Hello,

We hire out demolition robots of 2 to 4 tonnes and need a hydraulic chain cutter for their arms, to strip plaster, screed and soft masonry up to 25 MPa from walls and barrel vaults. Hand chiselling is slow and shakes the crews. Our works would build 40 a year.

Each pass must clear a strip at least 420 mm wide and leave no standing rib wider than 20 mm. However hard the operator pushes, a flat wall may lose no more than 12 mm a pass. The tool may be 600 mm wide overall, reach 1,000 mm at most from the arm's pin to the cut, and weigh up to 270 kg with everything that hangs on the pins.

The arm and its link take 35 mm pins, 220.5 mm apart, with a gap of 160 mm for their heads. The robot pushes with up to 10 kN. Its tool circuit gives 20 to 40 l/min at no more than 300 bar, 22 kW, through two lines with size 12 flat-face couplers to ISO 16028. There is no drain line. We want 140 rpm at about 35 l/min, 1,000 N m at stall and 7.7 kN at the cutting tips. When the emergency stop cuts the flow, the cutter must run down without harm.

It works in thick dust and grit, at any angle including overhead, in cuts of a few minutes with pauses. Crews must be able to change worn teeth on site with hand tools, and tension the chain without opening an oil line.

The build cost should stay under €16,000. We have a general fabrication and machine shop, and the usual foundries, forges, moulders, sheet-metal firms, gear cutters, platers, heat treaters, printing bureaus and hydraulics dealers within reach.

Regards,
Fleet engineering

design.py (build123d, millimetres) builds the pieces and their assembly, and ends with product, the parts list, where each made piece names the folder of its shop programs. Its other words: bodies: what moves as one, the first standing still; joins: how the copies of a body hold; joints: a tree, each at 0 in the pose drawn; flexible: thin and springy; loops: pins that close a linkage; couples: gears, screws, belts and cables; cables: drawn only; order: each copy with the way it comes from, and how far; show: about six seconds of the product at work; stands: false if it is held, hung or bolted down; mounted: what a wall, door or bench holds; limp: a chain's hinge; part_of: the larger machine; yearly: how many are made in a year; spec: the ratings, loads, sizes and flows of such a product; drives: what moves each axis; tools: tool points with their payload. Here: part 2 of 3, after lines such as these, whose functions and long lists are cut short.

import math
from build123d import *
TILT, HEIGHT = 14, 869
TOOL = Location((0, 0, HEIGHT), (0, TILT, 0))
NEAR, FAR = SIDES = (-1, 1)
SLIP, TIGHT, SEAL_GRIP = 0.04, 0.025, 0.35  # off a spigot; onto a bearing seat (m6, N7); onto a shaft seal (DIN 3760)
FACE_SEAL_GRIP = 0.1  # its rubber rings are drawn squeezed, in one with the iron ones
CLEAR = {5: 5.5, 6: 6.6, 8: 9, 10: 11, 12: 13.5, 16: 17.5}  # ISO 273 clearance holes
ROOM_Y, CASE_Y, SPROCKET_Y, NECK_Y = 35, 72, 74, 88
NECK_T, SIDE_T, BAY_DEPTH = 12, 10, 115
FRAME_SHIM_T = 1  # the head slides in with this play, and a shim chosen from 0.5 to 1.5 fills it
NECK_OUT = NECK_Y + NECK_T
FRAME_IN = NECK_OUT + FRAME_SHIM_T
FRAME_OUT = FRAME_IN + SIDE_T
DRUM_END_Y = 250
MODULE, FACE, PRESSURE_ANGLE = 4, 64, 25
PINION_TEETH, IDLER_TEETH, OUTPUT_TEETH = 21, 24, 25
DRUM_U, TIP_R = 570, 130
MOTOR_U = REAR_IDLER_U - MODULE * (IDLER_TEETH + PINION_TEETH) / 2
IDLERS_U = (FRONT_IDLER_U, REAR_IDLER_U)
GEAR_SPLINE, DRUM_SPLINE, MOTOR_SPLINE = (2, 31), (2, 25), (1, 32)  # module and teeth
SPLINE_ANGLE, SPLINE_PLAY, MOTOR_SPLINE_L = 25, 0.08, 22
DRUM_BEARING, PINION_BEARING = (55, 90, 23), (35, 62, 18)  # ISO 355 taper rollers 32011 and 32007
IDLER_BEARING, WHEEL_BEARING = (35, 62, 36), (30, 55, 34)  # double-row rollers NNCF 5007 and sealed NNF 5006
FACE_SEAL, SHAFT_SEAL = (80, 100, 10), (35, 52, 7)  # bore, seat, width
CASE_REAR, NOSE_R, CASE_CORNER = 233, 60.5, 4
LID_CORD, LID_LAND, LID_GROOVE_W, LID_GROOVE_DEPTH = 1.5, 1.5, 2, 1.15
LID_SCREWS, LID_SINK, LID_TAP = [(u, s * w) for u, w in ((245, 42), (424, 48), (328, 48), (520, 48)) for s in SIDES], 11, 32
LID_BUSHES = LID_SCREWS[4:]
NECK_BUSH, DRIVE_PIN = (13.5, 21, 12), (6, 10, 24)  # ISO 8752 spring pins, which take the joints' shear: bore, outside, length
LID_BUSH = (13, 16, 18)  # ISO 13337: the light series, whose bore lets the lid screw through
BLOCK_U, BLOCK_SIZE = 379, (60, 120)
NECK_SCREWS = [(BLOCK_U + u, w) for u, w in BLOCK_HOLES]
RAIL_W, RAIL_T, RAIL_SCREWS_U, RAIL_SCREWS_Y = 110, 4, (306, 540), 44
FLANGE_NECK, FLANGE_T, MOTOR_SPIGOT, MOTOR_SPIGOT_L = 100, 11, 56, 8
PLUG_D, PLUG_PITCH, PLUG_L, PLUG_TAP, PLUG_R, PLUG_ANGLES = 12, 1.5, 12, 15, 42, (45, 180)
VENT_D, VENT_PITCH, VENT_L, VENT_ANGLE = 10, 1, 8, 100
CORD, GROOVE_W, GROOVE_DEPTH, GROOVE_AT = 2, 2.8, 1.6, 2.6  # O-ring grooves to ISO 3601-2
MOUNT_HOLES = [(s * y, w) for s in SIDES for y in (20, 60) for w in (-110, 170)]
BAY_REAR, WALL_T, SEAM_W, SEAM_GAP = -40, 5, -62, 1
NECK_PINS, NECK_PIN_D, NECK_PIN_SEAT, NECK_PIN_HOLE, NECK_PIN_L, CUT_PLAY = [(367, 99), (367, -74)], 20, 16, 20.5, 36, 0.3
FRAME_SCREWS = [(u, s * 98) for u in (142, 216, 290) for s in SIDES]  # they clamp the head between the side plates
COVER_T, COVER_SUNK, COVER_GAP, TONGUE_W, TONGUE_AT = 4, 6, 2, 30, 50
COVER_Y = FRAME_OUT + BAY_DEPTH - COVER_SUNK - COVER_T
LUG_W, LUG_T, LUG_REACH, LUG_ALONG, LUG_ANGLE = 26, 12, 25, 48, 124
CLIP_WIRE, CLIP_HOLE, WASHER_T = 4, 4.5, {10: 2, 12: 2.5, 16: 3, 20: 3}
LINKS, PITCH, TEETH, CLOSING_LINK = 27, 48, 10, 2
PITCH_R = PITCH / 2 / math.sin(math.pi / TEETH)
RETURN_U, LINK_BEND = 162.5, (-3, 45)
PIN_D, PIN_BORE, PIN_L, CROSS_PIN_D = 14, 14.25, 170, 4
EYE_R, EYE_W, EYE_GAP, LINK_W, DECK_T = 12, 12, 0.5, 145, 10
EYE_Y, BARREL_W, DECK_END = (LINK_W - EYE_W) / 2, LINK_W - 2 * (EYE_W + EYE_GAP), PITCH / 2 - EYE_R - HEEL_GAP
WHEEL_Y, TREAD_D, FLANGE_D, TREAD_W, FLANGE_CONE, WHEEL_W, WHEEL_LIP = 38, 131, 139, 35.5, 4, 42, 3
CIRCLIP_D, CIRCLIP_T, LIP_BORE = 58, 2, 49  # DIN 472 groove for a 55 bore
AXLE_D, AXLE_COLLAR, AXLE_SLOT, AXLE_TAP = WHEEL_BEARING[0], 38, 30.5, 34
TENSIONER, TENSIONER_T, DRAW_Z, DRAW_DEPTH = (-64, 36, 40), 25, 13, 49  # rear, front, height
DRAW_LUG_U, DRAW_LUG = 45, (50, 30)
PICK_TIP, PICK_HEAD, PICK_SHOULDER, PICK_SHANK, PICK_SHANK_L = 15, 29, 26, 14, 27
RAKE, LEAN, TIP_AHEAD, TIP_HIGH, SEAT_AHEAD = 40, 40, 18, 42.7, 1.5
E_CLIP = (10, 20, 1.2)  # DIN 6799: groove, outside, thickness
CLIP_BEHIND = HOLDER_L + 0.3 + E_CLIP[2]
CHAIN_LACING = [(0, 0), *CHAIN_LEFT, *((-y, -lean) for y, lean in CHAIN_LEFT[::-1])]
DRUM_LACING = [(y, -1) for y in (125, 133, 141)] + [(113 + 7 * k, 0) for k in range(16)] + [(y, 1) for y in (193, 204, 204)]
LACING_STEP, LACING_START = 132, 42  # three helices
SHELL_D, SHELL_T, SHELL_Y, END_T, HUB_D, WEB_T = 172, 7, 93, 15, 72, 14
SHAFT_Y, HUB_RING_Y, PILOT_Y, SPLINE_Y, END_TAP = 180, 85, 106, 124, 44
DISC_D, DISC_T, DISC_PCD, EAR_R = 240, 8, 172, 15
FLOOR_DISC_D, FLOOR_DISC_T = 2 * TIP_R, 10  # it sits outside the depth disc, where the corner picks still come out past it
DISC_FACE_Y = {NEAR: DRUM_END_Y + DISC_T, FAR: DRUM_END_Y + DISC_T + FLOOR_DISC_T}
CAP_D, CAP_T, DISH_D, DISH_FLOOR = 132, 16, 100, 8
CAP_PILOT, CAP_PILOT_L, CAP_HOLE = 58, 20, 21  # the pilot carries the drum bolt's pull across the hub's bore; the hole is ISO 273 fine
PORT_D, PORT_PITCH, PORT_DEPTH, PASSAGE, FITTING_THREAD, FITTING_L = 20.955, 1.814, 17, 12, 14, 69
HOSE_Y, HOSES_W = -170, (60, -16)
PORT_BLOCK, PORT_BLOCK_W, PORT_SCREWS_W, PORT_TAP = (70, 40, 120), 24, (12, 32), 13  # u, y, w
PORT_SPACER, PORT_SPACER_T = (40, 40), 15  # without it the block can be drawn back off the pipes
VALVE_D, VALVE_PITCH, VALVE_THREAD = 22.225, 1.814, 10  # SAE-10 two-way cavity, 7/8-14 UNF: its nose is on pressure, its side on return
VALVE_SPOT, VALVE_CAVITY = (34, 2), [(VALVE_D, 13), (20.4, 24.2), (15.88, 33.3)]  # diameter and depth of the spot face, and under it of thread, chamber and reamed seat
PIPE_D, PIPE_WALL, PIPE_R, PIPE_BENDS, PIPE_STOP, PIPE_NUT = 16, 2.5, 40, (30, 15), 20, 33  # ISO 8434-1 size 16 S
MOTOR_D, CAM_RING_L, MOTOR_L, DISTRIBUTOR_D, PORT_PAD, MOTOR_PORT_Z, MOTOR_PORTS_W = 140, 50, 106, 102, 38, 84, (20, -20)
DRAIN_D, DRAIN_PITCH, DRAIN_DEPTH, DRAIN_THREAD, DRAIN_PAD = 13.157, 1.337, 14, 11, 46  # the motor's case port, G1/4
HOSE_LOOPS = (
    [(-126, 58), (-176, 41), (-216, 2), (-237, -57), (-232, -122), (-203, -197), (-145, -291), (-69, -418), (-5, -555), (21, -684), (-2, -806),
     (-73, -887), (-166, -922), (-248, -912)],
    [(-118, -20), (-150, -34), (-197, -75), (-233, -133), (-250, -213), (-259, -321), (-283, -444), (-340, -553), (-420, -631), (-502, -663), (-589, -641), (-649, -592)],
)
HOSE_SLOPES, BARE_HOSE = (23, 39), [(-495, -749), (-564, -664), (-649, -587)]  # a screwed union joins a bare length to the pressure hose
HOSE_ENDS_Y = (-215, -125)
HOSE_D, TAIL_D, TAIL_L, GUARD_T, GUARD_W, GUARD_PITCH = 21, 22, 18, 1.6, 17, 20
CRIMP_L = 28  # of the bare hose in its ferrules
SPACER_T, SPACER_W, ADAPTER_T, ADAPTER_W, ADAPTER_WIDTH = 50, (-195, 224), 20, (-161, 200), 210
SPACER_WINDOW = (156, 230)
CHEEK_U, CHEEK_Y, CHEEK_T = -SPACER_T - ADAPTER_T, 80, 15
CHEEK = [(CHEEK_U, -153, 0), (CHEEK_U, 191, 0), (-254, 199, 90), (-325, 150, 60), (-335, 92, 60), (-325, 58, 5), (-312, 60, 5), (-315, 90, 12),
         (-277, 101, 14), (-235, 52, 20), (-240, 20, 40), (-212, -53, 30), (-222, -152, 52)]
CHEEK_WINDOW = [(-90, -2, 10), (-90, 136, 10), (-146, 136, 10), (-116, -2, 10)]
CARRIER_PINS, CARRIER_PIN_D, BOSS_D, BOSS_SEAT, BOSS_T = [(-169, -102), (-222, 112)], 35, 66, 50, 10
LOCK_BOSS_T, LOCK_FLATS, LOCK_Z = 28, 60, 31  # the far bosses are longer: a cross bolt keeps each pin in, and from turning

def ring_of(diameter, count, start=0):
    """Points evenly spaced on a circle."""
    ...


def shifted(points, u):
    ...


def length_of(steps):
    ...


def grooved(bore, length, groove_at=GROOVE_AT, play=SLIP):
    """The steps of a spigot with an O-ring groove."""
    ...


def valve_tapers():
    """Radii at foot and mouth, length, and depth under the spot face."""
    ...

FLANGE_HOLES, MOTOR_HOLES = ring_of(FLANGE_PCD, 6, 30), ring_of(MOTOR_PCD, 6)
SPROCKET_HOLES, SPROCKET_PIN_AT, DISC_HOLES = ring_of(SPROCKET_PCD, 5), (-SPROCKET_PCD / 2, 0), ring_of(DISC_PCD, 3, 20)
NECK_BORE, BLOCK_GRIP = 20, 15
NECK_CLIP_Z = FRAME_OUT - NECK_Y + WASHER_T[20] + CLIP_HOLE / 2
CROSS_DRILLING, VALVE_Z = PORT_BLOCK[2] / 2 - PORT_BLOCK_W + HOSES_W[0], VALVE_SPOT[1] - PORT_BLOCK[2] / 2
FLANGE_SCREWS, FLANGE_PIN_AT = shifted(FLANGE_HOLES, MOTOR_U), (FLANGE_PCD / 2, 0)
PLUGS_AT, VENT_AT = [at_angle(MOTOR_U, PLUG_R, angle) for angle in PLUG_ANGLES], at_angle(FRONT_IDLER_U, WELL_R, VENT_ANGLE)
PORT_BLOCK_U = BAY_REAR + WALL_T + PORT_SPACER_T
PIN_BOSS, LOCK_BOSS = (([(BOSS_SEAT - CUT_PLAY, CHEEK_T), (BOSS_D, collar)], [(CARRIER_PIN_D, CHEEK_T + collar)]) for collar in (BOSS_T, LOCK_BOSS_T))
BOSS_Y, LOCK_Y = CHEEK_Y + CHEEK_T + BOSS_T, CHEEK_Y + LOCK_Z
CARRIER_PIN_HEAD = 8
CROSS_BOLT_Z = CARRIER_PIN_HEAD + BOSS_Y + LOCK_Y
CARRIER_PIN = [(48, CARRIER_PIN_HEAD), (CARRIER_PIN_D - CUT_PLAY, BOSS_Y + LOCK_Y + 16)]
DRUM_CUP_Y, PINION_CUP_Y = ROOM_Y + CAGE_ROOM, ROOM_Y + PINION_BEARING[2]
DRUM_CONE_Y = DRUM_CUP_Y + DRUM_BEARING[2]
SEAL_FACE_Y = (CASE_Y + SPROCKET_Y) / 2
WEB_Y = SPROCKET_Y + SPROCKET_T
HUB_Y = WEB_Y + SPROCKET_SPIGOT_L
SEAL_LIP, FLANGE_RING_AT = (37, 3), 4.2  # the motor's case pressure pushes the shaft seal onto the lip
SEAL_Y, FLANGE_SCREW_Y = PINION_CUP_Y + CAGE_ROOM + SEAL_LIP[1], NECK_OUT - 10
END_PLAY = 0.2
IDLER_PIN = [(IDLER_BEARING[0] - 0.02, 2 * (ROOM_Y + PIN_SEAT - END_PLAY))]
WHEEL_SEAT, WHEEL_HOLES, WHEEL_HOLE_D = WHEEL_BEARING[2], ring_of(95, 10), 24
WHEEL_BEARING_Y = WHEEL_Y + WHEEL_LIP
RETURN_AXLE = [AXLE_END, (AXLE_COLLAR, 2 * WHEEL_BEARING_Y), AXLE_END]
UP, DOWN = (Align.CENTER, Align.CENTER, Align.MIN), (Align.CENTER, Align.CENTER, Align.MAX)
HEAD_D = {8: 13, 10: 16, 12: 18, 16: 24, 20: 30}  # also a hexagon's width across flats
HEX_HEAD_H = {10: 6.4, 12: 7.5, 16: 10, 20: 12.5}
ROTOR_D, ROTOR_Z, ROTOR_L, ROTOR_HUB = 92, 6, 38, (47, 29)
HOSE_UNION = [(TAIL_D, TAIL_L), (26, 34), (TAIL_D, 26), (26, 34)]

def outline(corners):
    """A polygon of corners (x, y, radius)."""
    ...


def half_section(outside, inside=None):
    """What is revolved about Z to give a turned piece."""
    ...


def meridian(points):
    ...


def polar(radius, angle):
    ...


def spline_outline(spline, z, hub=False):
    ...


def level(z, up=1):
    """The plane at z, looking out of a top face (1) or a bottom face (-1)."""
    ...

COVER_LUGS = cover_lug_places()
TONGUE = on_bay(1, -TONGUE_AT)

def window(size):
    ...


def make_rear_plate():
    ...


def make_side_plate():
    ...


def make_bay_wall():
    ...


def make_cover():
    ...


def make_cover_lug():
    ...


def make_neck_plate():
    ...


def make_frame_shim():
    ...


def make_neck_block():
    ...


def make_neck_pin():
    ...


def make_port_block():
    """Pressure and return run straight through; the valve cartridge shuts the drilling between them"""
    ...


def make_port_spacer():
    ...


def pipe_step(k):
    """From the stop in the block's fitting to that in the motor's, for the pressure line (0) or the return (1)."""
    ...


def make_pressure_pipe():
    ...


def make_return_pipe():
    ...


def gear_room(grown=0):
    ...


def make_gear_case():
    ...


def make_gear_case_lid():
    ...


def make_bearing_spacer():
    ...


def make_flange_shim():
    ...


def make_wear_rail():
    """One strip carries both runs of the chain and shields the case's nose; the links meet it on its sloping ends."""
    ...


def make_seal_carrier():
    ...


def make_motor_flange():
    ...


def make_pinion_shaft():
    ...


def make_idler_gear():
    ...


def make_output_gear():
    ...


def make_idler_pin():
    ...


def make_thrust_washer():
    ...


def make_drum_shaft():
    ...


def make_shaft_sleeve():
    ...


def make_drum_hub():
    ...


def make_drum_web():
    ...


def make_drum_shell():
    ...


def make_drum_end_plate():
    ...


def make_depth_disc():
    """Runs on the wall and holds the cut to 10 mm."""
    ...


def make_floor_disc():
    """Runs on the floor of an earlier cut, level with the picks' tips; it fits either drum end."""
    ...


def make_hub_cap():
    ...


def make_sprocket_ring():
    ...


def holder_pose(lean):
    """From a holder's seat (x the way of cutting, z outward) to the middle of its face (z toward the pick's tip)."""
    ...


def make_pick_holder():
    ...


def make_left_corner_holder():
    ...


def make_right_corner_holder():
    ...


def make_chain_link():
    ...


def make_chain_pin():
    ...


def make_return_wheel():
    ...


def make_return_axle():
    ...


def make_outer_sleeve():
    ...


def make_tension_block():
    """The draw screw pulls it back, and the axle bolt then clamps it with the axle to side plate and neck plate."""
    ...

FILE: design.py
def make_tension_lug():
    half, high = DRAW_LUG[0] / 2, DRAW_LUG[1]
    with BuildPart() as lug:
        extrude(outline([(-half, 0, 0), (half, 0, 0), (half, high, 10), (-half, high, 10)]), LUG_T)
        with Locations((0, DRAW_Z)):
            Hole(CLEAR[12] / 2)
    return lug.part


# Adapter

def make_spacer_plate():
    with BuildPart() as plate:
        with BuildSketch():
            with Locations((0, sum(SPACER_W) / 2)):
                RectangleRounded(ADAPTER_WIDTH, SPACER_W[1] - SPACER_W[0], 6)
            add(window(SPACER_WINDOW), mode=Mode.SUBTRACT)
        extrude(amount=SPACER_T)
        with Locations(*MOUNT_HOLES):
            Hole(CLEAR[16] / 2)
    return plate.part


def make_adapter_plate():
    with BuildPart() as plate:
        with BuildSketch():
            with Locations((0, sum(ADAPTER_W) / 2)):
                RectangleRounded(ADAPTER_WIDTH, ADAPTER_W[1] - ADAPTER_W[0], 6)
        extrude(amount=ADAPTER_T)
        with Locations(*MOUNT_HOLES):
            Hole(CLEAR[16] / 2)
    return plate.part


def make_adapter_cheek():
    with BuildPart() as cheek:
        with BuildSketch():
            add(outline(CHEEK))
            add(outline(CHEEK_WINDOW), mode=Mode.SUBTRACT)
        extrude(amount=CHEEK_T)
        with Locations(*CARRIER_PINS):
            Hole(BOSS_SEAT / 2)
    return cheek.part


def make_pin_boss():
    with BuildPart() as boss:
        revolve(half_section(*PIN_BOSS), Axis.Z)
    return boss.part


def lock_collar():
    with BuildSketch(mode=Mode.PRIVATE) as sketch:
        Circle(BOSS_D / 2)
        Rectangle(LOCK_FLATS, 2 * BOSS_D, mode=Mode.INTERSECT)
    return sketch.face()


def make_lock_boss():
    with BuildPart() as boss:
        revolve(half_section(*LOCK_BOSS), Axis.Z)
        extrude(lock_collar(), length_of(LOCK_BOSS[0]), (0, 0, 1), mode=Mode.INTERSECT)
        with Locations(Plane.YZ * Pos(0, LOCK_Z)):
            Hole(CLEAR[10] / 2)
    return boss.part


def make_carrier_pin():
    with BuildPart() as pin:
        revolve(half_section(CARRIER_PIN), Axis.Z)
        with Locations(Plane.YZ * Pos(0, CROSS_BOLT_Z)):
            Hole(CLEAR[10] / 2)
    return pin.part


# Bought parts


def hexagon(across_flats, z):
    with BuildSketch(Plane.XY.offset(z), mode=Mode.PRIVATE) as sketch:
        RegularPolygon(across_flats / 2, 6, major_radius=False)
    return sketch.sketch


def make_screw(standard, d, length):
    with BuildPart() as screw:
        Cylinder(d / 2, length, align=DOWN)
        chamfer(screw.edges().sort_by(Axis.Z)[0], 0.6)
        if standard == "ISO4017":
            extrude(hexagon(HEAD_D[d], 0), HEX_HEAD_H[d])
        elif standard == "ISO4762":
            Cylinder(HEAD_D[d] / 2, d, align=UP)
            chamfer(screw.edges().sort_by(Axis.Z)[-1], d / 10)
            extrude(hexagon(d - 2, d), -0.55 * d, mode=Mode.SUBTRACT)
        else:
            Cone(d / 2, 1.12 * d, 0.62 * d, align=DOWN)
            extrude(hexagon(round(0.63 * d), 0), -0.44 * d, mode=Mode.SUBTRACT)
    return screw.part


def make_ring(bore, outside, width):
    with BuildPart() as ring:
        Cylinder(outside / 2, width, align=UP)
        if bore:
            Hole(bore / 2)
    return ring.part


def make_seal(bore, seat, width, grip=FACE_SEAL_GRIP):
    return make_ring(bore, seat + grip, width)


def make_insert_nut():
    with BuildPart() as nut:
        extrude(hexagon(HEAD_D[10], 0), 8.4)
        with Locations((0, 0, 8.4)):
            Cone(15 / 2, 12.8 / 2, 3, align=UP)
        Hole(10 / 2)
    return nut.part


def make_lock_nut():
    with BuildPart() as nut:
        extrude(hexagon(HEAD_D[12], 0), 10.8)
        Hole(12 / 2)
    return nut.part


def make_taper_ring(bearing, cup):
    """The cone with its rollers, or the cup; the cone's back face is z = 0."""
    bore, outside, width = bearing
    wide, narrow = (bore + 0.86 * (outside - bore)) / 2, (bore + 0.56 * (outside - bore)) / 2
    with BuildPart() as ring:
        seat, gap = (outside / 2, 0.05) if cup else (bore / 2, 0)
        revolve(meridian([(seat, 0), (wide + gap, 0), (narrow + gap, width), (seat, width)]), Axis.Z)
        if not cup:
            fillet(ring.edges().filter_by(GeomType.CIRCLE).group_by(SortBy.RADIUS)[0], 1.2)
    return ring.part


def make_o_ring(bore):
    with BuildPart() as ring:
        Torus((bore + CORD) / 2, CORD / 2)
    return ring.part


def make_lid_seal():
    path = gear_room(LID_LAND + LID_GROOVE_W / 2).outer_wire()
    with BuildPart() as seal:
        with BuildSketch(Plane(path @ 0, (0, 0, 1), path % 0)):
            Circle(LID_CORD / 2)
        sweep(path=path)
    return seal.part


def make_circlip():
    with BuildPart() as clip:
        add(make_ring(LIP_BORE, CIRCLIP_D, CIRCLIP_T))
        with Locations((CIRCLIP_D / 2, 0)):
            Box(14, 12, 3 * CIRCLIP_T, mode=Mode.SUBTRACT)
    return clip.part


def make_pick():
    shank, shoulder, tip, groove = PICK_SHANK / 2, PICK_SHOULDER / 2, PICK_TIP / 2, E_CLIP[0] / 2
    behind, before = -CLIP_BEHIND, E_CLIP[2] + 0.05 - CLIP_BEHIND
    with BuildPart() as pick:
        revolve(meridian([(0, -PICK_SHANK_L), (shank - 1, -PICK_SHANK_L), (shank, behind), (groove, behind), (groove, before), (shank, before), (shank, 0),
                          (shoulder, 0), (shoulder, 4), (tip + 2, 8), (tip, PICK_HEAD - 11), (0, PICK_HEAD)]), Axis.Z)
    return pick.part


def make_pick_clip():
    groove, outside, thick = E_CLIP
    with BuildPart() as clip:
        add(make_ring(groove, outside, thick))
        Box(outside, 0.86 * groove, 3 * thick, align=(Align.MIN, Align.CENTER, Align.CENTER), mode=Mode.SUBTRACT)
    return clip.part


def make_spring_cotter(pin_d):
    """DIN 11024: the straight leg goes through the pin, the bowed one springs round it."""
    bow = (pin_d + CLIP_WIRE) / 2
    eye, wrap = bow + 14, math.acos(bow / (bow + CLIP_WIRE))
    with BuildPart() as cotter:
        with BuildLine():
            leg = Line((-bow - 12, 0), (eye, 0))
            loop = JernArc(leg @ 1, leg % 1, (bow - CLIP_WIRE) / 2, -180)
            back = Line(loop @ 1, (bow * math.tan(wrap), CLIP_WIRE - bow))
            for radius, turn in ((CLIP_WIRE, 1), (bow, -2), (CLIP_WIRE, 1.7)):
                back = JernArc(back @ 1, back % 1, radius, turn * math.degrees(wrap))
            Line(back @ 1, back @ 1 + (back % 1) * 8)
        with BuildSketch(Plane(leg @ 0, z_dir=leg % 0)):
            Circle(CLIP_WIRE / 2)
        sweep()
    return cotter.part


def make_oil_plug():
    with BuildPart() as plug:  # DIN 908
        Cylinder(PLUG_D / 2, PLUG_L, align=DOWN)
        Cylinder(17 / 2, 3, align=UP)
        extrude(hexagon(6, 3), -7, mode=Mode.SUBTRACT)
    return plug.part


def vent_valve(d, thread, across_flats, high):
    """A spring-loaded poppet under a dust cap; its inside stays undrawn."""
    with BuildPart() as valve:
        Cylinder(d / 2, thread, align=DOWN)
        extrude(hexagon(across_flats, 0), high / 2)
        Cylinder(across_flats / 2 - 1, high, align=UP)
    return valve.part


def make_vent():
    return vent_valve(VENT_D, VENT_L, 14, 12)


def make_case_relief_valve():
    return vent_valve(DRAIN_D, DRAIN_THREAD, 19, 28)


def make_motor_case():
    with BuildPart() as case:
        Cylinder(MOTOR_D / 2, CAM_RING_L, align=UP)
        Cylinder(DISTRIBUTOR_D / 2, MOTOR_L, align=UP)
        chamfer(case.edges().sort_by(Axis.Z)[-1], 4)
        revolve(Pos(0, 0, -MOTOR_SPIGOT_L) * half_section(grooved(MOTOR_SPIGOT, MOTOR_SPIGOT_L)), Axis.Z)
        Hole(ROTOR_HUB[0] / 2 + 0.1, ROTOR_L)
        with Locations(*MOTOR_HOLES):
            Hole(CLEAR[10] / 2)
        with BuildSketch(Plane.XY.offset(ROTOR_Z - END_PLAY)):  # cam track of six lobes
            Circle(ROTOR_D / 2 + 0.1)
            with PolarLocations(24, 6, 30):
                Circle(30)
        extrude(amount=ROTOR_L + 2 * END_PLAY, mode=Mode.SUBTRACT)
        with Locations(Plane((-PORT_PAD, 0, MOTOR_PORT_Z), (0, 1, 0), (-1, 0, 0))):
            Box(MOTOR_D, 2 * (MOTOR_L - MOTOR_PORT_Z), 20, align=UP, mode=Mode.SUBTRACT)
            with Locations(*[(w, 0) for w in MOTOR_PORTS_W]):
                Hole(PORT_D / 2, PORT_DEPTH)
        with Locations(*[(-PORT_PAD + PORT_DEPTH, w, ROTOR_Z + ROTOR_L) for w in MOTOR_PORTS_W]):  # galleries to the pistons
            Cylinder(4, MOTOR_PORT_Z - ROTOR_L, align=UP, mode=Mode.SUBTRACT)
        with Locations(Plane((0, DRAIN_PAD, MOTOR_PORT_Z), (1, 0, 0), (0, 1, 0))):
            Box(MOTOR_D, 2 * (MOTOR_L - MOTOR_PORT_Z), 20, align=UP, mode=Mode.SUBTRACT)
            Hole(DRAIN_D / 2, DRAIN_DEPTH)
        with Locations((0, DRAIN_PAD - DRAIN_DEPTH, ROTOR_Z + ROTOR_L)):
            Cylinder(2.5, MOTOR_PORT_Z - ROTOR_L - ROTOR_Z, align=UP, mode=Mode.SUBTRACT)
    return case.part


def make_motor_rotor():
    with BuildPart() as rotor:
        Cylinder(ROTOR_D / 2, ROTOR_L, align=UP)
        Cylinder(ROTOR_HUB[0] / 2, ROTOR_HUB[1], align=DOWN)
        extrude(spline_outline(MOTOR_SPLINE, -ROTOR_HUB[1], hub=True), MOTOR_SPLINE_L + 1, (0, 0, 1), mode=Mode.SUBTRACT)
        with Locations(*[Plane((x, y, ROTOR_L / 2), z_dir=(x, y, 0)) for x, y in ring_of(ROTOR_D, 8)]):  # the eight pistons' bores
            Hole(25 / 2, 6)
    return rotor.part


def make_hose_end():
    """Stud, swivel and ferrule in one; the tail is the start of the hose"""
    with BuildPart() as fitting:
        Cylinder(PORT_D / 2, FITTING_THREAD, align=DOWN)
        extrude(hexagon(27, 0), 12)
        Cylinder(26 / 2, FITTING_L - TAIL_L, align=UP)
        Cylinder(TAIL_D / 2, FITTING_L, align=UP)
        Hole(PASSAGE / 2)
    return fitting.part


def make_pipe_fitting():
    """Stud coupling with its cutting ring and nut, in one"""
    with BuildPart() as fitting:
        Cylinder(PORT_D / 2, FITTING_THREAD, align=DOWN)
        extrude(hexagon(27, 0), 10)
        Cylinder(24 / 2, PIPE_STOP, align=UP)
        extrude(hexagon(30, PIPE_NUT), -20)
        with Locations(level(PIPE_NUT)):
            CounterBoreHole(PASSAGE / 2, PIPE_D / 2, PIPE_NUT - PIPE_STOP)
    return fitting.part


def make_hose_union():
    with BuildPart() as union:  # two ferrules and the swivel nut between them
        revolve(half_section(HOSE_UNION), Axis.Z)
        extrude(hexagon(27, length_of(HOSE_UNION[:2]) + 4), 18)
        with Locations(level(length_of(HOSE_UNION))):
            CounterBoreHole(PASSAGE / 2, HOSE_D / 2, CRIMP_L)
    return union.part


def make_bare_hose(line):
    with BuildPart() as bare:
        with BuildLine():
            Line(line @ 0 - (line % 0) * CRIMP_L, line @ 0)
            add(line)
            Line(line @ 1, line @ 1 + (line % 1) * CRIMP_L)
        with BuildSketch(Plane(line @ 0 - (line % 0) * CRIMP_L, z_dir=line % 0)):
            Circle(HOSE_D / 2)
            Circle(PASSAGE / 2, mode=Mode.SUBTRACT)
        sweep()
    return bare.part


def make_hose_guard(line):
    """A plastic strip wound along a hose, from the tail of one ferrule to that of the other."""
    count = int(line.length / GUARD_PITCH)
    pitch = (line.length + 2 * TAIL_L - GUARD_W - 1) / count

    def edge(turn, radius, ahead):
        points = []
        for k in range(13):
            s = pitch * (turn + k / 12) + ahead - TAIL_L + 0.5
            at = min(1, max(0, s / line.length))
            around = Plane(line @ at, x_dir=(line % at).cross(Vector(0, 1, 0)), z_dir=line % at)
            points.append(around.from_local_coords(polar(radius, k * math.pi / 6) + (0, 0, s - at * line.length)))
        return Edge.make_spline(points, parameters=list(range(13)))

    inner = TAIL_D / 2 - 0.1  # it springs shut on the tails
    outer = inner + GUARD_T
    section = [(inner, 0), (outer, 0), (outer, GUARD_W), (inner, GUARD_W)]
    turns = [[edge(turn, *corner) for corner in section] for turn in range(count)]
    faces = [Face.make_surface_from_curves(edges[k - 1], edges[k]) for edges in turns for k in range(4)]
    faces += [Face.make_surface_from_curves(Edge.make_line(a @ end, b @ end), Edge.make_line(d @ end, c @ end)) for end, (a, b, c, d) in ((0, turns[0]), (1, turns[-1]))]
    return Solid(Shell(faces))


def make_hose_coupler():
    with BuildPart() as coupler:  # ISO 16028 nipple on its ferrule
        revolve(half_section([(26, 36), (24.5, 30)]), Axis.Z)
        extrude(hexagon(32, 30), 14)
        with Locations(level(0, -1)):
            CounterBoreHole(PASSAGE / 2, HOSE_D / 2, CRIMP_L)
    return coupler.part


def make_hose_socket():
    with BuildPart() as socket:  # ISO 16028 socket with its release sleeve, on its ferrule
        revolve(half_section([(TAIL_D, TAIL_L), (26, 36), (32, 30), (38, 34)]), Axis.Z)
        extrude(hexagon(32, TAIL_L + 30), 14)
        Hole(PASSAGE / 2)
    return socket.part


def make_relief_valve():
    """O-rings seal its neck in the recess and its nose in the reamed seat, and are drawn in one with it; the return flows round and through the cage"""
    (_, thread), (_, chamber), (nose, seat) = VALVE_CAVITY
    with BuildPart() as valve:
        Cylinder(nose / 2, seat - 1, align=DOWN)
        Cylinder(VALVE_D / 2, VALVE_THREAD, align=DOWN)
        Cone(*valve_tapers()[0][:3], align=DOWN)
        extrude(hexagon(25.4, 0), 10)
        Cylinder(10, 32, align=UP)
        with Locations(Plane.YZ * Pos(0, -(thread + chamber) / 2)):
            Hole(10 / 2)
    return valve.part


# Where the copies stand

def across(side, y, u=0, w=0):
    """On one side, y from the middle plane, with z pointing outward and x along the tool."""
    return TOOL * Location((u, side * y, w), (-90 * side, 0, 0))


def upright(side, y, thickness, u=0):
    """A plate drawn in u and w, with its inner face y from the middle plane."""
    return across(NEAR, y if side == NEAR else -y - thickness, u)


def lengthwise(u, y=0, w=0, way=1):
    """With z along the tool, forward or back, and y up."""
    return TOOL * Plane((u, y, w), (0, way, 0), (way, 0, 0)).location


def bisected(too_far, low, high):
    for _ in range(30):
        middle = (low + high) / 2
        low, high = (low, middle) if too_far(middle) else (middle, high)
    return middle


def chain_path(s, sag):
    """The pins' line, s from the top of the return wheels: along the upper rail, round the sprockets, and back in a slack run."""
    run, half = DRUM_U - RETURN_U, math.pi * PITCH_R
    s %= 2 * (run + half)
    if s < run:
        return RETURN_U + s, PITCH_R
    if s < run + half:
        return DRUM_U + PITCH_R * math.sin((s - run) / PITCH_R), PITCH_R * math.cos((s - run) / PITCH_R)
    s -= run + half
    if s < run:
        return DRUM_U - s, -PITCH_R - sag * math.sin(math.pi * s / run)
    return RETURN_U - PITCH_R * math.sin((s - run) / PITCH_R), -PITCH_R * math.cos((s - run) / PITCH_R)


def chain_pins(turn=0):
    """The pins' centres with the drums turned by so many degrees, and the first again at the end."""
    passed, rest = divmod(turn, 360 / TEETH)
    first = DRUM_U - RETURN_U + math.radians(rest) * PITCH_R

    def stations(sag):
        found = [first]
        for _ in range(LINKS):
            last = chain_path(found[-1], sag)
            found.append(bisected(lambda s: math.dist(chain_path(s, sag), last) > PITCH, found[-1] + PITCH - 1, found[-1] + PITCH + 2))
        return found

    loop = 2 * (DRUM_U - RETURN_U + math.pi * PITCH_R)
    sag = bisected(lambda sag: stations(sag)[-1] < first + loop, 0, 40)
    pins = [chain_path(s, sag) for s in stations(sag)]
    return [pins[(k + int(passed)) % LINKS] for k in range(LINKS + 1)]


def headings(pins):
    return [math.degrees(math.atan2(a[1] - b[1], b[0] - a[0])) for a, b in zip(pins, pins[1:])]


PINS = chain_pins()
LINK_PLACES = [TOOL * Location((u, 0, w), (0, heading, 0)) * Pos(PITCH / 2, 0) for (u, w), heading in zip(PINS, headings(PINS))]
HOLDER_NAMES = {0: "Pick holder", FAR: "Left corner holder", NEAR: "Right corner holder"}


def pick_stations():
    """For each pick: the copy that its holder is welded to, the holder's lean, and its seat."""
    stations = []
    for n, side in enumerate(SIDES, 1):
        for k, (y, lean) in enumerate(DRUM_LACING):
            seat = TOOL * Location((DRUM_U, side * y, 0), (0, LACING_START + k * LACING_STEP, 0)) * Pos(0, 0, SHELL_D / 2)
            stations.append((f"Drum shell-{n}", side * lean, seat))
    for k, link in enumerate(LINK_PLACES):
        y, lean = CHAIN_LACING[k % len(CHAIN_LACING)]
        stations.append((f"Chain link-{k + 1}", lean, link * Pos(SEAT_AHEAD, y, EYE_R)))
    return stations


STATIONS = pick_stations()
PICK_PLACES = [seat * holder_pose(lean) for _, lean, seat in STATIONS]
HOSE_ENDS = [lengthwise(PORT_BLOCK_U, HOSE_Y, w, -1) for w in HOSES_W]
PIPE_FITTINGS = ([lengthwise(PORT_BLOCK_U + PORT_BLOCK[0], HOSE_Y, w) for w in HOSES_W]
                 + [lengthwise(MOTOR_U - PORT_PAD, -NECK_OUT - MOTOR_PORT_Z, w, -1) for w in MOTOR_PORTS_W])
PIPES = [TOOL * Plane((PORT_BLOCK_U + PORT_BLOCK[0] + PIPE_STOP, HOSE_Y, w), (1, 0, 0), Vector(1, 0, 0).cross(pipe_step(k))).location for k, w in enumerate(HOSES_W)]
FERRULES = [place * Pos(0, 0, FITTING_L) for place in HOSE_ENDS]


def hose_line(ferrule, loop, end_y, slope):
    """A hose's loop in the tool's frame; it drifts sideways so that the two pass each other, and ends rising toward the carrier."""
    points = [(u, HOSE_Y + (end_y - HOSE_Y) * math.sin(math.pi / 2 * min(1, k / 6)) ** 2, w) for k, (u, w) in enumerate(loop)]
    return Edge.make_spline([(TOOL.inverse() * ferrule).position, *points], [(-1, 0, 0), Vector(-1, 0, 0).rotate(Axis.Y, slope)], scale=False)


def bare_line(guarded):
    points = [guarded @ 1 + (guarded % 1) * length_of(HOSE_UNION), *(Vector(u, HOSE_ENDS_Y[0], w) for u, w in BARE_HOSE)]
    return Edge.make_spline(points, [guarded % 1, (points[-1] - points[-2]).normalized()], scale=False)


def along(line, share=1):
    return TOOL * Plane(line @ share, z_dir=line % share).location


HOSES = [hose_line(*hose) for hose in zip(FERRULES, HOSE_LOOPS, HOSE_ENDS_Y, HOSE_SLOPES)]
EXTENSION = bare_line(HOSES[0])
GUARD_ENDS = {"Hose union-1": along(HOSES[0]), "Hose socket-1": along(HOSES[1])}

# Socket heads are class 12.9 and the others 10.9; all but the axle bolts and those with lock nuts are set with threadlocker
# The chain is tensioned with the pipes in place: a key passes them to the axle bolt, and the tension screw's nut is never turned.
# It is run up to the lug by hand and set with threadlocker, as a collar that keeps the screw from backing out of the clamped block
SCREWS = {
    "Mounting bolt": ("ISO4017", 16, 90), "Cover screw": ("ISO4762", 12, 16), "Neck screw": ("ISO4762", 12, 35), "Lid screw": ("ISO4762", 10, 90),
    "Rail screw": ("ISO10642", 5, 12), "Frame screw": ("ISO4017", 12, 25), "Flange screw": ("ISO4762", 10, 35), "Motor screw": ("ISO4762", 10, 60),
    "Sprocket screw": ("ISO10642", 10, 25), "Disc screw": ("ISO4762", 12, 25), "Floor disc screw": ("ISO4762", 12, 35), "Drum bolt": ("ISO4017", 20, 110), "Axle bolt": ("ISO4762", 16, 70),
    "Tension screw": ("ISO4017", 12, 70), "Port block screw": ("ISO4762", 8, 30), "Cross bolt": ("ISO4017", 10, 80),
}


# The product

def point(u, y=0, w=0):
    return list((TOOL * Pos(u, y, w)).position)


def way(u, y=0, w=0):
    return list(Vector(u, y, w).rotate(Axis.Y, TILT))


def copies(name, first, last=None):
    """Copies 1 to first, or first to last."""
    return [f"{name}-{k}" for k in (range(first, last + 1) if last else range(1, first + 1))]


def of_side(name, n, each):
    """The copies on side n: 1 is the near side, 2 the far one."""
    return copies(name, (n - 1) * each + 1, n * each)


def put(names, come_from=None, travel=None):
    step = {"put": [names] if isinstance(names, str) else names}
    return step | ({"from": list(come_from), "travel": travel} if come_from else {})


def holder_copy(k):
    lean = STATIONS[k][1]
    return f"{HOLDER_NAMES[lean]}-{sum(s[1] == lean for s in STATIONS[:k + 1])}"


def stations_on(base):
    return [k for k, station in enumerate(STATIONS) if station[0] == base]


def tooling(base):
    return [name for k in stations_on(base) for name in (holder_copy(k), f"Pick-{k + 1}", f"Pick clip-{k + 1}")]


def weld_holders(base):
    return [put(holder_copy(k), Plane(STATIONS[k][2]).z_dir, 50) for k in stations_on(base)]


def fit_picks(base):
    return [step for k in stations_on(base) for step in (put(f"Pick-{k + 1}", Plane(PICK_PLACES[k]).z_dir, 40), put(f"Pick clip-{k + 1}", -Plane(PICK_PLACES[k]).x_dir, 25))]


OUT = {1: (0, NEAR, 0), 2: (0, FAR, 0)}
IN = {1: OUT[2], 2: OUT[1]}
FORWARD, BACK, ABOVE, BELOW = way(1), way(-1), way(0, 0, 1), way(0, 0, -1)
AXIS = [0, 1, 0]  # a positive turn takes the picks forward over the top and down through the cut


def bearing(name, n):
    return [f"{name} inner-{n}", f"{name} outer-{n}"]


def housing_steps():
    return [put("Rear plate-1"), *[put(f"{name}-{n}", OUT[n], 40) for name in ("Side plate", "Tension lug") for n in OUT],
            put("Bay wall-1", OUT[1], 60), put(copies("Cover lug", 2), OUT[1], 40)]


def neck_steps(n):
    return [put(of_side("Neck bush", n, 4), OUT[n], 30), {"group": f"neck side {n}", "steps": [put(f"Neck plate-{n}"), put(f"Neck block-{n}", IN[n], 30)]},
            put(f"@neck side {n}", OUT[n], 140), put(of_side("Neck screw", n, 4), OUT[n], 70)]


def wheel_steps(n):
    return [{"group": f"return wheel {n}", "steps": [put(f"Return wheel-{n}"), put(bearing("Wheel bearing", n), OUT[n], 50), put(f"Circlip-{n}", OUT[n], 20)]},
            put(f"@return wheel {n}", OUT[n], 70), put(f"Outer sleeve-{n}", OUT[n], 30)]


def gearbox_steps():
    """The gearbox is closed and shimmed on the bench."""
    steps = [put("Gear case-1"), put(copies("Lid bush", 4), OUT[2], 30), put("Flange pin-1", OUT[1], 30), put(copies("Idler pin", 2), OUT[2], 90),
             put(of_side("Thrust washer", 1, 2), OUT[2], 110), put("Drum shaft-1", OUT[2], 250), put("Output gear-1", OUT[2], 220)]
    for n in OUT:
        steps += [{"group": f"idler {n}", "steps": [put(f"Idler gear-{n}"), put(bearing("Idler bearing", n), OUT[2], 60)]}, put(f"@idler {n}", OUT[2], 100)]
    steps += [put("Pinion shaft-1", OUT[2], 200), put(bearing("Pinion bearing", 2), OUT[2], 30), put(of_side("Thrust washer", 2, 2), OUT[2], 45),
              put("Lid seal-1", OUT[2], 190), put("Gear case lid-1", OUT[2], 190), put(copies("Lid screw", len(LID_SCREWS)), OUT[2], 110),
              put([*copies("Oil plug", 2), "Vent-1"], OUT[2], 20), put("Wear rail-1", OUT[2], 240),
              put(of_side("Rail screw", 1, 4), BELOW, 30), put(of_side("Rail screw", 2, 4), ABOVE, 30), *neck_steps(1), put(bearing("Pinion bearing", 1), OUT[1], 80),
              {"group": "motor flange", "steps": [put("Motor flange-1"), put("Flange shim-1", IN[1], 25), put("Flange O-ring-1", IN[1], 15), put("Shaft seal-1", OUT[1], 50)]},
              put("@motor flange", OUT[1], 60), put(copies("Flange screw", 6), OUT[1], 60)]
    for n in OUT:
        steps += [put(f"Bearing spacer-{n}", OUT[n], 150), put(bearing("Drum bearing", n), OUT[n], 150), put(f"Shaft sleeve-{n}", OUT[n], 130),
                  put([f"Face seal fixed-{n}", f"Face seal turning-{n}"], OUT[n], 130), put(f"Hub O-ring-{n}", OUT[n], 100), put(f"Seal carrier-{n}", OUT[n], 120)]
    return steps


def head_steps():
    """All is stacked on the near neck plate, whose slot holds the return axle; the finished head is filled with oil and tested for leaks."""
    return [*gearbox_steps(), {"group": "return axle", "steps": [put("Return axle-1"), *wheel_steps(1)]}, put("@return axle", OUT[2], 200),
            {"group": "chain", "steps": chain_steps()}, put("@chain", OUT[2], 270), *wheel_steps(2), *neck_steps(2), *drum_steps(1), *drum_steps(2)]


def frame_steps():
    steps = [{"group": "head", "steps": head_steps()}, put("@head", FORWARD, 400)]
    for n in OUT:
        steps += [put(f"Frame shim-{n}", ABOVE, 340), put(of_side("Neck pin", n, 2), OUT[n], 40), put(of_side("Neck washer", n, 2), OUT[n], 30),
                  put(of_side("Neck cotter", n, 2), FORWARD, 45), put(of_side("Frame washer", n, 6), OUT[n], 130), put(of_side("Frame screw", n, 6), OUT[n], 150),
                  put(f"Tension block-{n}", OUT[n], 140), put(f"Axle washer-{n}", OUT[n], 120), put(f"Axle bolt-{n}", OUT[n], 170),
                  put(f"Lock nut-{n}", OUT[n], 140), {"put": [f"Tension screw-{n}"], "path": [way(-71), way(0, OUT[n][1] * 140)]}]
    return steps


def drum_steps(n):
    """Both drums go on with their sprocket pins in line, which puts the pockets in phase."""
    shell = f"Drum shell-{n}"
    return [{"group": f"drum {n}", "steps": [put(f"Drum hub-{n}"), put(f"Drum web-{n}", IN[n], 20), put(shell, OUT[n], 170), put(f"Drum end plate-{n}", OUT[n], 30), *weld_holders(shell),
                                             put(f"Sprocket pin-{n}", IN[n], 30), put(f"Sprocket ring-{n}", IN[n], 30), put(of_side("Sprocket screw", n, 5), IN[n], 40), *fit_picks(shell)]},
            put(f"@drum {n}", OUT[n], 200), put(f"Hub cap-{n}", OUT[n], 30), put(f"Drum bolt-{n}", OUT[n], 130),
            put(f"Depth disc-{n}", OUT[n], 40), *([put("Floor disc-1", OUT[n], 40)] if n == 2 else []),
            put(of_side("Disc washer", n, 3), OUT[n], 20), put(copies("Floor disc screw" if n == 2 else "Disc screw", 3), OUT[n], 40)]


def chain_steps():
    """The links are laid end to end on the bench; the one that closes the loop drops in from outside. A worn chain is changed through the pin way."""
    links = copies("Chain link", LINKS)
    steps = [{"group": link, "steps": [put(link), *weld_holders(link)]} for link in links]
    first, *others, closing = [(CLOSING_LINK + k) % LINKS for k in range(LINKS)]
    steps += [put(f"@{links[first]}"), *[put(f"@{links[k]}", Plane(LINK_PLACES[k]).x_dir, 2 * EYE_R) for k in others],
              put(f"@{links[closing]}", Plane(LINK_PLACES[closing]).z_dir, 60), put(copies("Chain pin", LINKS), OUT[2], PIN_L)]
    steps += [put(f"Cross pin-{k}", -Plane(place).z_dir, 30) for k, place in enumerate(LINK_PLACES, 1)]
    return steps + [step for link in links for step in fit_picks(link)]


def hydraulic_steps():
    lifted = way(0, -130)
    hinge = across(NEAR, COVER_Y + COVER_T / 2) * TONGUE * Pos(0, WALL_T / 2)
    return [{"group": "motor", "steps": [put(["Motor case-1", "Motor rotor-1"]), put("Motor O-ring-1", IN[1], 45)]},
            put("@motor", OUT[1], 170), put(copies("Motor screw", 6), OUT[1], 150), {"put": ["Case relief valve-1"], "path": [way(0, 0, 15), lifted]},
            {"put": copies("Pipe fitting", 3, 4), "path": [way(-20), lifted]}, {"put": [f"{name} pipe-1" for name in LINES], "path": [way(-20), lifted]},
            {"group": "port block", "steps": [put("Port block-1"), put("Relief valve-1", BELOW, 40), put(copies("Pipe fitting", 2), FORWARD, 20)]},
            {"put": ["@port block"], "path": [way(1 - PORT_SPACER_T), lifted]}, put(copies("Hose end", 2), BACK, 40),
            put("Port spacer-1", OUT[1], 130), put(copies("Port block screw", 2), BACK, 40),  # the spacer comes last: a spanner needs its room on the hose ends
            {"put": ["Cover-1"], "turn": {"at": list(hinge.position), "axis": list(Plane(hinge).x_dir), "angle": 12},
             "path": [list(Plane(hinge * Rot(12, 0, 0)).y_dir * 9), lifted]},
            put(copies("Cover screw", 2), OUT[1], 30),
            {"put": [f"{name} hose guard-1" for name in LINES], "in_place": "wound"}, *[put(name, Plane(place).z_dir, 30) for name, place in GUARD_ENDS.items()],
            put("Bare hose-1", Plane(along(EXTENSION, 0)).z_dir, 35), put("Hose coupler-1", Plane(along(EXTENSION)).z_dir, 35)]


def adapter_steps():
    bolts = len(MOUNT_HOLES)
    return [{"group": "adapter", "steps": [put("Adapter plate-1"), put(copies("Adapter cheek", 2), BACK, 30),
                                           put(copies("Pin boss", 2), OUT[1], 30), put(copies("Lock boss", 2), OUT[2], 30)]},
            put("Spacer plate-1", BACK, 60), put("@adapter", BACK, 40), put(copies("Mounting washer", bolts), BACK, 280), put(copies("Mounting bolt", bolts), BACK, 360),
            put(copies("Carrier pin", 2), OUT[1], 240), put(copies("Cross bolt", 2), BACK, 90), put(copies("Cross nut", 2), FORWARD, 25)]


def hinge(name, moves, u, w=0, on="housing"):
    return {"name": name, "type": "hinge", "on": on, "moves": moves, "at": point(u, 0, w), "axis": AXIS}


def bend(k):
    """How far the chain is bent at pin k, as drawn."""
    before, after = headings(PINS)[k - 1:k + 1]
    return (after - before + 180) % 360 - 180

def running(turn):
    """All joints with the drums turned by so many degrees."""
    pins = chain_pins(turn)
    swung = [now - drawn for now, drawn in zip(headings(pins), headings(PINS))]
    return ({"drums": turn} | {f"return wheel {n}": turn for n in OUT}
            | {f"link {k}": (own - carrier + 180) % 360 - 180 for k, (own, carrier) in enumerate(zip(swung, [turn, *swung]), 1) if k not in FOLLOWING})


def made(material, finish, *names, **more):
    return {name: {"folder": name.lower().replace(" ", "_"), "material": material, "finish": finish, **more} for name in names}


def unit(name, finish, **grams):
    """A bought unit, with the mass of each of its parts."""
    return {part.replace("_", " "): {"bought": name, "finish": finish, "material": "steel", "grams": g} for part, g in grams.items()}


def stud(d, pitch, length):
    return {"threads": [{"male": True, "d": d, "pitch": pitch, "from": [0, 0, 0], "to": [0, 0, -length]}]}


def hose(places):
    return {"d": HOSE_D, "finish": "black rubber", "through": [["housing", list(place.position), list(Plane(place).z_dir)] for place in places]}


S355, CRMO, CASE_STEEL, WEAR_STEEL, C45 = "structural steel S355", "alloy steel 42CrMo4", "case-hardening steel 16MnCr5", "wear steel 450 HB", "steel C45"
WHITE, BLACK, BLUE = "#e9e9ef paint", "#1c1c1e paint", "#34409a paint"
MOTOR = "hydraulic cam-ring piston motor 200 cm3, 300 bar, 22 kW, with drain check valves"
LINES = ("Pressure", "Return")
BRIGHT_SCREWS = ("Cover screw", "Disc screw", "Floor disc screw", "Flange screw", "Frame screw", "Tension screw", "Port block screw")
SHOW_TURN, SHOW_STEP = 180, 9
FOLLOWING = (9, 18)

if __name__ == "__main__":
    screw = {name: make_screw(*size) for name, size in SCREWS.items()}
    side_plate, neck_plate, neck_block, neck_pin, cover_lug = make_side_plate(), make_neck_plate(), make_neck_block(), make_neck_pin(), make_cover_lug()
    seal_carrier, idler, idler_pin, thrust_washer = make_seal_carrier(), make_idler_gear(), make_idler_pin(), make_thrust_washer()
    sleeve, hub, web, shell, end_plate, sprocket = make_shaft_sleeve(), make_drum_hub(), make_drum_web(), make_drum_shell(), make_drum_end_plate(), make_sprocket_ring()
    disc, hub_cap, link, chain_pin, wheel = make_depth_disc(), make_hub_cap(), make_chain_link(), make_chain_pin(), make_return_wheel()
    frame_shim, outer_sleeve, tension_block, tension_lug = make_frame_shim(), make_outer_sleeve(), make_tension_block(), make_tension_lug()
    cheek, boss, lock_boss, carrier_pin = make_adapter_cheek(), make_pin_boss(), make_lock_boss(), make_carrier_pin()
    holders = {0: make_pick_holder(), FAR: make_left_corner_holder(), NEAR: make_right_corner_holder()}
    pick, pick_clip, hose_end, cross_pin = make_pick(), make_pick_clip(), make_hose_end(), make_ring(0, CROSS_PIN_D, 2 * EYE_R - 2)
    wheel_bearings = [across(s, WHEEL_BEARING_Y, RETURN_U) for s in SIDES]
    draw_y, port_block_at = FRAME_OUT + DRAW_Z, TOOL * Pos(PORT_BLOCK_U + PORT_BLOCK[0] / 2, HOSE_Y, PORT_BLOCK_W)
    assembly = Compound(children=[
        lengthwise(0) * make_rear_plate(),  # Rear plate-1
        *[upright(s, FRAME_IN, SIDE_T) * side_plate for s in SIDES],  # Side plate
        across(NEAR, FRAME_OUT) * make_bay_wall(),  # Bay wall-1
        *[across(NEAR, COVER_Y - LUG_T) * place * cover_lug for place in COVER_LUGS],  # Cover lug
        across(NEAR, COVER_Y) * make_cover(),  # Cover-1
        *[across(NEAR, COVER_Y + COVER_T) * place * screw["Cover screw"] for place in COVER_LUGS],  # Cover screw
        *[upright(s, NECK_Y, NECK_T) * neck_plate for s in SIDES],  # Neck plate
        *[across(s, CASE_Y - NECK_BUSH[2] / 2, *at) * make_ring(*NECK_BUSH) for s in SIDES for at in NECK_SCREWS],  # Neck bush
        *[across(s, CASE_Y, BLOCK_U) * neck_block for s in SIDES],  # Neck block
        *[across(s, CASE_Y + BLOCK_GRIP, *at) * screw["Neck screw"] for s in SIDES for at in NECK_SCREWS],  # Neck screw
        *[across(s, NECK_Y, *at) * neck_pin for s in SIDES for at in NECK_PINS],  # Neck pin
        *[across(s, FRAME_OUT, *at) * make_ring(21, 37, WASHER_T[20]) for s in SIDES for at in NECK_PINS],  # Neck washer
        *[across(NEAR, -s * (NECK_Y + NECK_CLIP_Z), *at) * make_spring_cotter(NECK_PIN_D) for s in SIDES for at in NECK_PINS],  # Neck cotter
        *[upright(s, NECK_OUT, FRAME_SHIM_T) * frame_shim for s in SIDES],  # Frame shim
        *[across(s, FRAME_OUT, *at) * make_ring(13, 24, WASHER_T[12]) for s in SIDES for at in FRAME_SCREWS],  # Frame washer
        *[across(s, FRAME_OUT + WASHER_T[12], *at) * screw["Frame screw"] for s in SIDES for at in FRAME_SCREWS],  # Frame screw
        across(FAR, -CASE_Y) * make_gear_case(),  # Gear case-1
        across(FAR, -LID_GROOVE_DEPTH / 2) * make_lid_seal(),  # Lid seal-1
        across(NEAR, -CASE_Y) * make_gear_case_lid(),  # Gear case lid-1
        *[across(FAR, CASE_Y - LID_SINK, *at) * screw["Lid screw"] for at in LID_SCREWS],  # Lid screw
        *[across(FAR, -LID_BUSH[2] / 2, *at) * make_ring(*LID_BUSH) for at in LID_BUSHES],  # Lid bush
        across(NEAR, 0) * make_wear_rail(),  # Wear rail-1
        *[TOOL * Location((u, side * RAIL_SCREWS_Y, s * (NOSE_R + RAIL_T - 0.08)), (90 - 90 * s, 0, 0)) * screw["Rail screw"]
          for s in SIDES for u in RAIL_SCREWS_U for side in SIDES],  # Rail screw
        across(NEAR, -PINION_CUP_Y, MOTOR_U) * make_pinion_shaft(),  # Pinion shaft-1
        *[across(s, ROOM_Y, MOTOR_U) * make_taper_ring(PINION_BEARING, cup=False) for s in SIDES],  # Pinion bearing inner
        *[across(s, ROOM_Y, MOTOR_U) * make_taper_ring(PINION_BEARING, cup=True) for s in SIDES],  # Pinion bearing outer
        *[across(NEAR, -FACE / 2, u) * Rot(0, 0, k * 180 / IDLER_TEETH) * idler for k, u in enumerate(IDLERS_U)],  # Idler gear
        *[across(NEAR, -length_of(IDLER_PIN) / 2, u) * idler_pin for u in IDLERS_U],  # Idler pin
        *[across(NEAR, -IDLER_BEARING[2] / 2, u) * make_ring(IDLER_BEARING[0], 42, IDLER_BEARING[2]) for u in IDLERS_U],  # Idler bearing inner
        *[across(NEAR, -IDLER_BEARING[2] / 2, u) * make_ring(42.1, *IDLER_BEARING[1:]) for u in IDLERS_U],  # Idler bearing outer
        *[across(-s, -ROOM_Y, u) * thrust_washer for s in SIDES for u in IDLERS_U],  # Thrust washer
        across(NEAR, END_PLAY - ROOM_Y, DRUM_U) * make_output_gear(),  # Output gear-1
        across(NEAR, -SHAFT_Y, DRUM_U) * make_drum_shaft(),  # Drum shaft-1
        *[across(s, ROOM_Y, DRUM_U) * make_bearing_spacer() for s in SIDES],  # Bearing spacer
        *[across(-s, -DRUM_CONE_Y, DRUM_U) * make_taper_ring(DRUM_BEARING, cup=False) for s in SIDES],  # Drum bearing inner
        *[across(-s, -DRUM_CONE_Y, DRUM_U) * make_taper_ring(DRUM_BEARING, cup=True) for s in SIDES],  # Drum bearing outer
        *[across(s, DRUM_CONE_Y, DRUM_U) * sleeve for s in SIDES],  # Shaft sleeve
        *[across(s, HUB_RING_Y + GROOVE_W / 2, DRUM_U) * make_o_ring(51.5) for s in SIDES],  # Hub O-ring
        *[across(s, SPROCKET_Y, DRUM_U) * seal_carrier for s in SIDES],  # Seal carrier
        *[across(s, SEAL_FACE_Y - FACE_SEAL[2], DRUM_U) * make_seal(*FACE_SEAL) for s in SIDES],  # Face seal fixed
        *[across(s, SEAL_FACE_Y, DRUM_U) * make_seal(*FACE_SEAL) for s in SIDES],  # Face seal turning
        across(NEAR, PINION_CUP_Y, MOTOR_U) * make_motor_flange(),  # Motor flange-1
        across(NEAR, CASE_Y, MOTOR_U) * make_flange_shim(),  # Flange shim-1
        across(NEAR, CASE_Y - DRIVE_PIN[2] / 2, MOTOR_U) * Pos(FLANGE_PIN_AT) * make_ring(*DRIVE_PIN),  # Flange pin-1
        across(NEAR, PINION_CUP_Y + FLANGE_RING_AT + GROOVE_W / 2, MOTOR_U) * make_o_ring(58.5),  # Flange O-ring-1
        *[across(NEAR, FLANGE_SCREW_Y, *at) * screw["Flange screw"] for at in FLANGE_SCREWS],  # Flange screw
        *[across(FAR, CASE_Y, *at) * make_oil_plug() for at in PLUGS_AT],  # Oil plug
        across(FAR, CASE_Y, *VENT_AT) * make_vent(),  # Vent-1
        across(NEAR, SEAL_Y, MOTOR_U) * make_seal(*SHAFT_SEAL, SEAL_GRIP),  # Shaft seal-1
        across(NEAR, NECK_OUT, MOTOR_U) * make_motor_case(),  # Motor case-1
        across(NEAR, NECK_OUT - MOTOR_SPIGOT_L + GROOVE_AT + GROOVE_W / 2, MOTOR_U) * make_o_ring(52.5),  # Motor O-ring-1
        across(NEAR, NECK_OUT + ROTOR_Z, MOTOR_U) * make_motor_rotor(),  # Motor rotor-1
        *[across(NEAR, NECK_OUT + CAM_RING_L, *at) * screw["Motor screw"] for at in shifted(MOTOR_HOLES, MOTOR_U)],  # Motor screw
        TOOL * Pos(MOTOR_U, -NECK_OUT - MOTOR_PORT_Z, DRAIN_PAD) * make_case_relief_valve(),  # Case relief valve-1
        port_block_at * make_port_block(),  # Port block-1
        port_block_at * level(VALVE_Z, -1).location * make_relief_valve(),  # Relief valve-1
        lengthwise(BAY_REAR + WALL_T, HOSE_Y) * make_port_spacer(),  # Port spacer-1
        *[lengthwise(BAY_REAR, HOSE_Y, w, -1) * screw["Port block screw"] for w in PORT_SCREWS_W],  # Port block screw
        *[place * make_pipe_fitting() for place in PIPE_FITTINGS],  # Pipe fitting
        PIPES[0] * make_pressure_pipe(),  # Pressure pipe-1
        PIPES[1] * make_return_pipe(),  # Return pipe-1
        *[place * hose_end for place in HOSE_ENDS],  # Hose end
        TOOL * make_hose_guard(HOSES[0]),  # Pressure hose guard-1
        TOOL * make_hose_guard(HOSES[1]),  # Return hose guard-1
        along(HOSES[0]) * make_hose_union(),  # Hose union-1
        TOOL * make_bare_hose(EXTENSION),  # Bare hose-1
        along(EXTENSION) * make_hose_coupler(),  # Hose coupler-1
        along(HOSES[1]) * make_hose_socket(),  # Hose socket-1
        *[across(s, HUB_Y, DRUM_U) * hub for s in SIDES],  # Drum hub
        *[across(s, WEB_Y, DRUM_U) * web for s in SIDES],  # Drum web
        *[across(s, SHELL_Y, DRUM_U) * shell for s in SIDES],  # Drum shell
        *[upright(s, DRUM_END_Y - END_T, END_T, DRUM_U) * end_plate for s in SIDES],  # Drum end plate
        *[across(s, SPROCKET_Y, DRUM_U) * sprocket for s in SIDES],  # Sprocket ring
        *[across(-s, -SPROCKET_Y - 0.1, *at) * screw["Sprocket screw"] for s in SIDES for at in shifted(SPROCKET_HOLES, DRUM_U)],  # Sprocket screw
        *[across(s, SPROCKET_Y + 1, DRUM_U) * Pos(SPROCKET_PIN_AT) * make_ring(*DRIVE_PIN) for s in SIDES],  # Sprocket pin
        *[upright(s, DRUM_END_Y, DISC_T, DRUM_U) * disc for s in SIDES],  # Depth disc
        upright(FAR, DRUM_END_Y + DISC_T, FLOOR_DISC_T, DRUM_U) * make_floor_disc(),  # Floor disc-1
        *[across(s, DISC_FACE_Y[s], *at) * make_ring(13, 24, WASHER_T[12]) for s in SIDES for at in shifted(DISC_HOLES, DRUM_U)],  # Disc washer
        *[across(NEAR, DISC_FACE_Y[NEAR] + WASHER_T[12], *at) * screw["Disc screw"] for at in shifted(DISC_HOLES, DRUM_U)],  # Disc screw
        *[across(FAR, DISC_FACE_Y[FAR] + WASHER_T[12], *at) * screw["Floor disc screw"] for at in shifted(DISC_HOLES, DRUM_U)],  # Floor disc screw
        *[across(s, DRUM_END_Y - CAP_PILOT_L, DRUM_U) * hub_cap for s in SIDES],  # Hub cap
        *[across(s, DRUM_END_Y + DISH_FLOOR, DRUM_U) * screw["Drum bolt"] for s in SIDES],  # Drum bolt
        *[place * link for place in LINK_PLACES],  # Chain link
        *[place * Location((-PITCH / 2, PIN_L / 2, 0), (90, 0, 0)) * chain_pin for place in LINK_PLACES],  # Chain pin
        *[place * Pos(-PITCH / 2, EYE_Y, 1 - EYE_R) * cross_pin for place in LINK_PLACES],  # Cross pin
        *[seat * holder_pose(lean) * holders[lean] for _, lean, seat in STATIONS if lean == 0],  # Pick holder
        *[seat * holder_pose(lean) * holders[lean] for _, lean, seat in STATIONS if lean == FAR],  # Left corner holder
        *[seat * holder_pose(lean) * holders[lean] for _, lean, seat in STATIONS if lean == NEAR],  # Right corner holder
        *[place * pick for place in PICK_PLACES],  # Pick
        *[place * Pos(0, 0, -CLIP_BEHIND) * pick_clip for place in PICK_PLACES],  # Pick clip
        *[across(s, WHEEL_Y, RETURN_U) * wheel for s in SIDES],  # Return wheel
        *[place * make_ring(AXLE_D, 40, WHEEL_BEARING[2]) for place in wheel_bearings],  # Wheel bearing inner
        *[place * make_ring(40.1, *WHEEL_BEARING[1:]) for place in wheel_bearings],  # Wheel bearing outer
        *[across(s, WHEEL_BEARING_Y + WHEEL_SEAT, RETURN_U) * make_circlip() for s in SIDES],  # Circlip
        across(NEAR, -length_of(RETURN_AXLE) / 2, RETURN_U) * make_return_axle(),  # Return axle-1
        *[across(s, WHEEL_BEARING_Y + WHEEL_SEAT, RETURN_U) * outer_sleeve for s in SIDES],  # Outer sleeve
        *[across(s, FRAME_OUT, RETURN_U) * tension_block for s in SIDES],  # Tension block
        *[across(s, FRAME_OUT, DRAW_LUG_U) * Plane.YZ.location * tension_lug for s in SIDES],  # Tension lug
        *[lengthwise(DRAW_LUG_U, s * draw_y, 0, -1) * Rot(0, 0, 30) * screw["Tension screw"] for s in SIDES],  # Tension screw
        *[lengthwise(DRAW_LUG_U + LUG_T, s * draw_y) * Rot(0, 0, 30) * make_lock_nut() for s in SIDES],  # Lock nut
        *[across(s, FRAME_OUT + TENSIONER_T, RETURN_U) * make_ring(17, 30, WASHER_T[16]) for s in SIDES],  # Axle washer
        *[across(s, FRAME_OUT + TENSIONER_T + WASHER_T[16], RETURN_U) * screw["Axle bolt"] for s in SIDES],  # Axle bolt
        lengthwise(-SPACER_T) * make_spacer_plate(),  # Spacer plate-1
        lengthwise(CHEEK_U) * make_adapter_plate(),  # Adapter plate-1
        *[upright(s, CHEEK_Y, CHEEK_T) * cheek for s in SIDES],  # Adapter cheek
        *[across(NEAR, CHEEK_Y, *at) * boss for at in CARRIER_PINS],  # Pin boss
        *[across(FAR, CHEEK_Y, *at) * lock_boss for at in CARRIER_PINS],  # Lock boss
        *[across(FAR, -BOSS_Y - CARRIER_PIN_HEAD, *at) * carrier_pin for at in CARRIER_PINS],  # Carrier pin
        *[lengthwise(u - LOCK_FLATS / 2, LOCK_Y, w, -1) * screw["Cross bolt"] for u, w in CARRIER_PINS],  # Cross bolt
        *[lengthwise(u + LOCK_FLATS / 2, LOCK_Y, w) * make_insert_nut() for u, w in CARRIER_PINS],  # Cross nut
        *[lengthwise(CHEEK_U, *at, -1) * make_ring(17, 30, WASHER_T[16]) for at in MOUNT_HOLES],  # Mounting washer
        *[lengthwise(CHEEK_U - WASHER_T[16], *at, -1) * screw["Mounting bolt"] for at in MOUNT_HOLES],  # Mounting bolt
    ])

product = {
    "name": "Hydraulic chain cutter, 22 kW",
    "yearly": 40,
    "part_of": "demolition robot",
    "stands": False,
    "mounted": copies("Carrier pin", 2),  # in the carrier's arm and link; its couplers also hold the two hoses' ends
    "pieces": {
        **made(S355, WHITE, "Rear plate", "Side plate", "Bay wall", "Cover lug", "Cover", "Neck block", "Gear case", "Gear case lid",
               "Tension block", "Tension lug", "Neck plate"),
        **made(S355, BLACK, "Spacer plate", "Adapter plate", "Adapter cheek", "Pin boss", "Lock boss"),
        **made(S355, BLUE, "Drum web", "Drum shell", "Drum end plate"),
        **made(S355, "zinc steel", "Port block", "Port spacer"),
        **made("mild steel S235", "zinc steel", "Pressure pipe", "Return pipe"),
        **made(CRMO, "zinc steel", "Neck pin"),
        **made(C45, "zinc steel", "Hub cap"),
        **made(C45, "blackened steel", "Seal carrier", "Motor flange", "Shaft sleeve"),
        **made(CRMO, BLUE, "Drum hub", "Chain link", *HOLDER_NAMES.values()),
        **made(CRMO, "blackened steel", "Chain pin", "Sprocket ring", "Return wheel", "Return axle", "Outer sleeve", "Carrier pin"),
        **made(CRMO, "steel", "Drum shaft", "Idler pin", "Bearing spacer"),
        **made(CASE_STEEL, "steel", "Pinion shaft", "Idler gear", "Output gear"),
        **made(WEAR_STEEL, BLACK, "Depth disc", "Floor disc"),
        **made(WEAR_STEEL, "steel", "Wear rail"),
        **made("phosphor bronze", "bronze", "Thrust washer"),
        **made("steel DC01", "steel", "Frame shim", "Flange shim"),
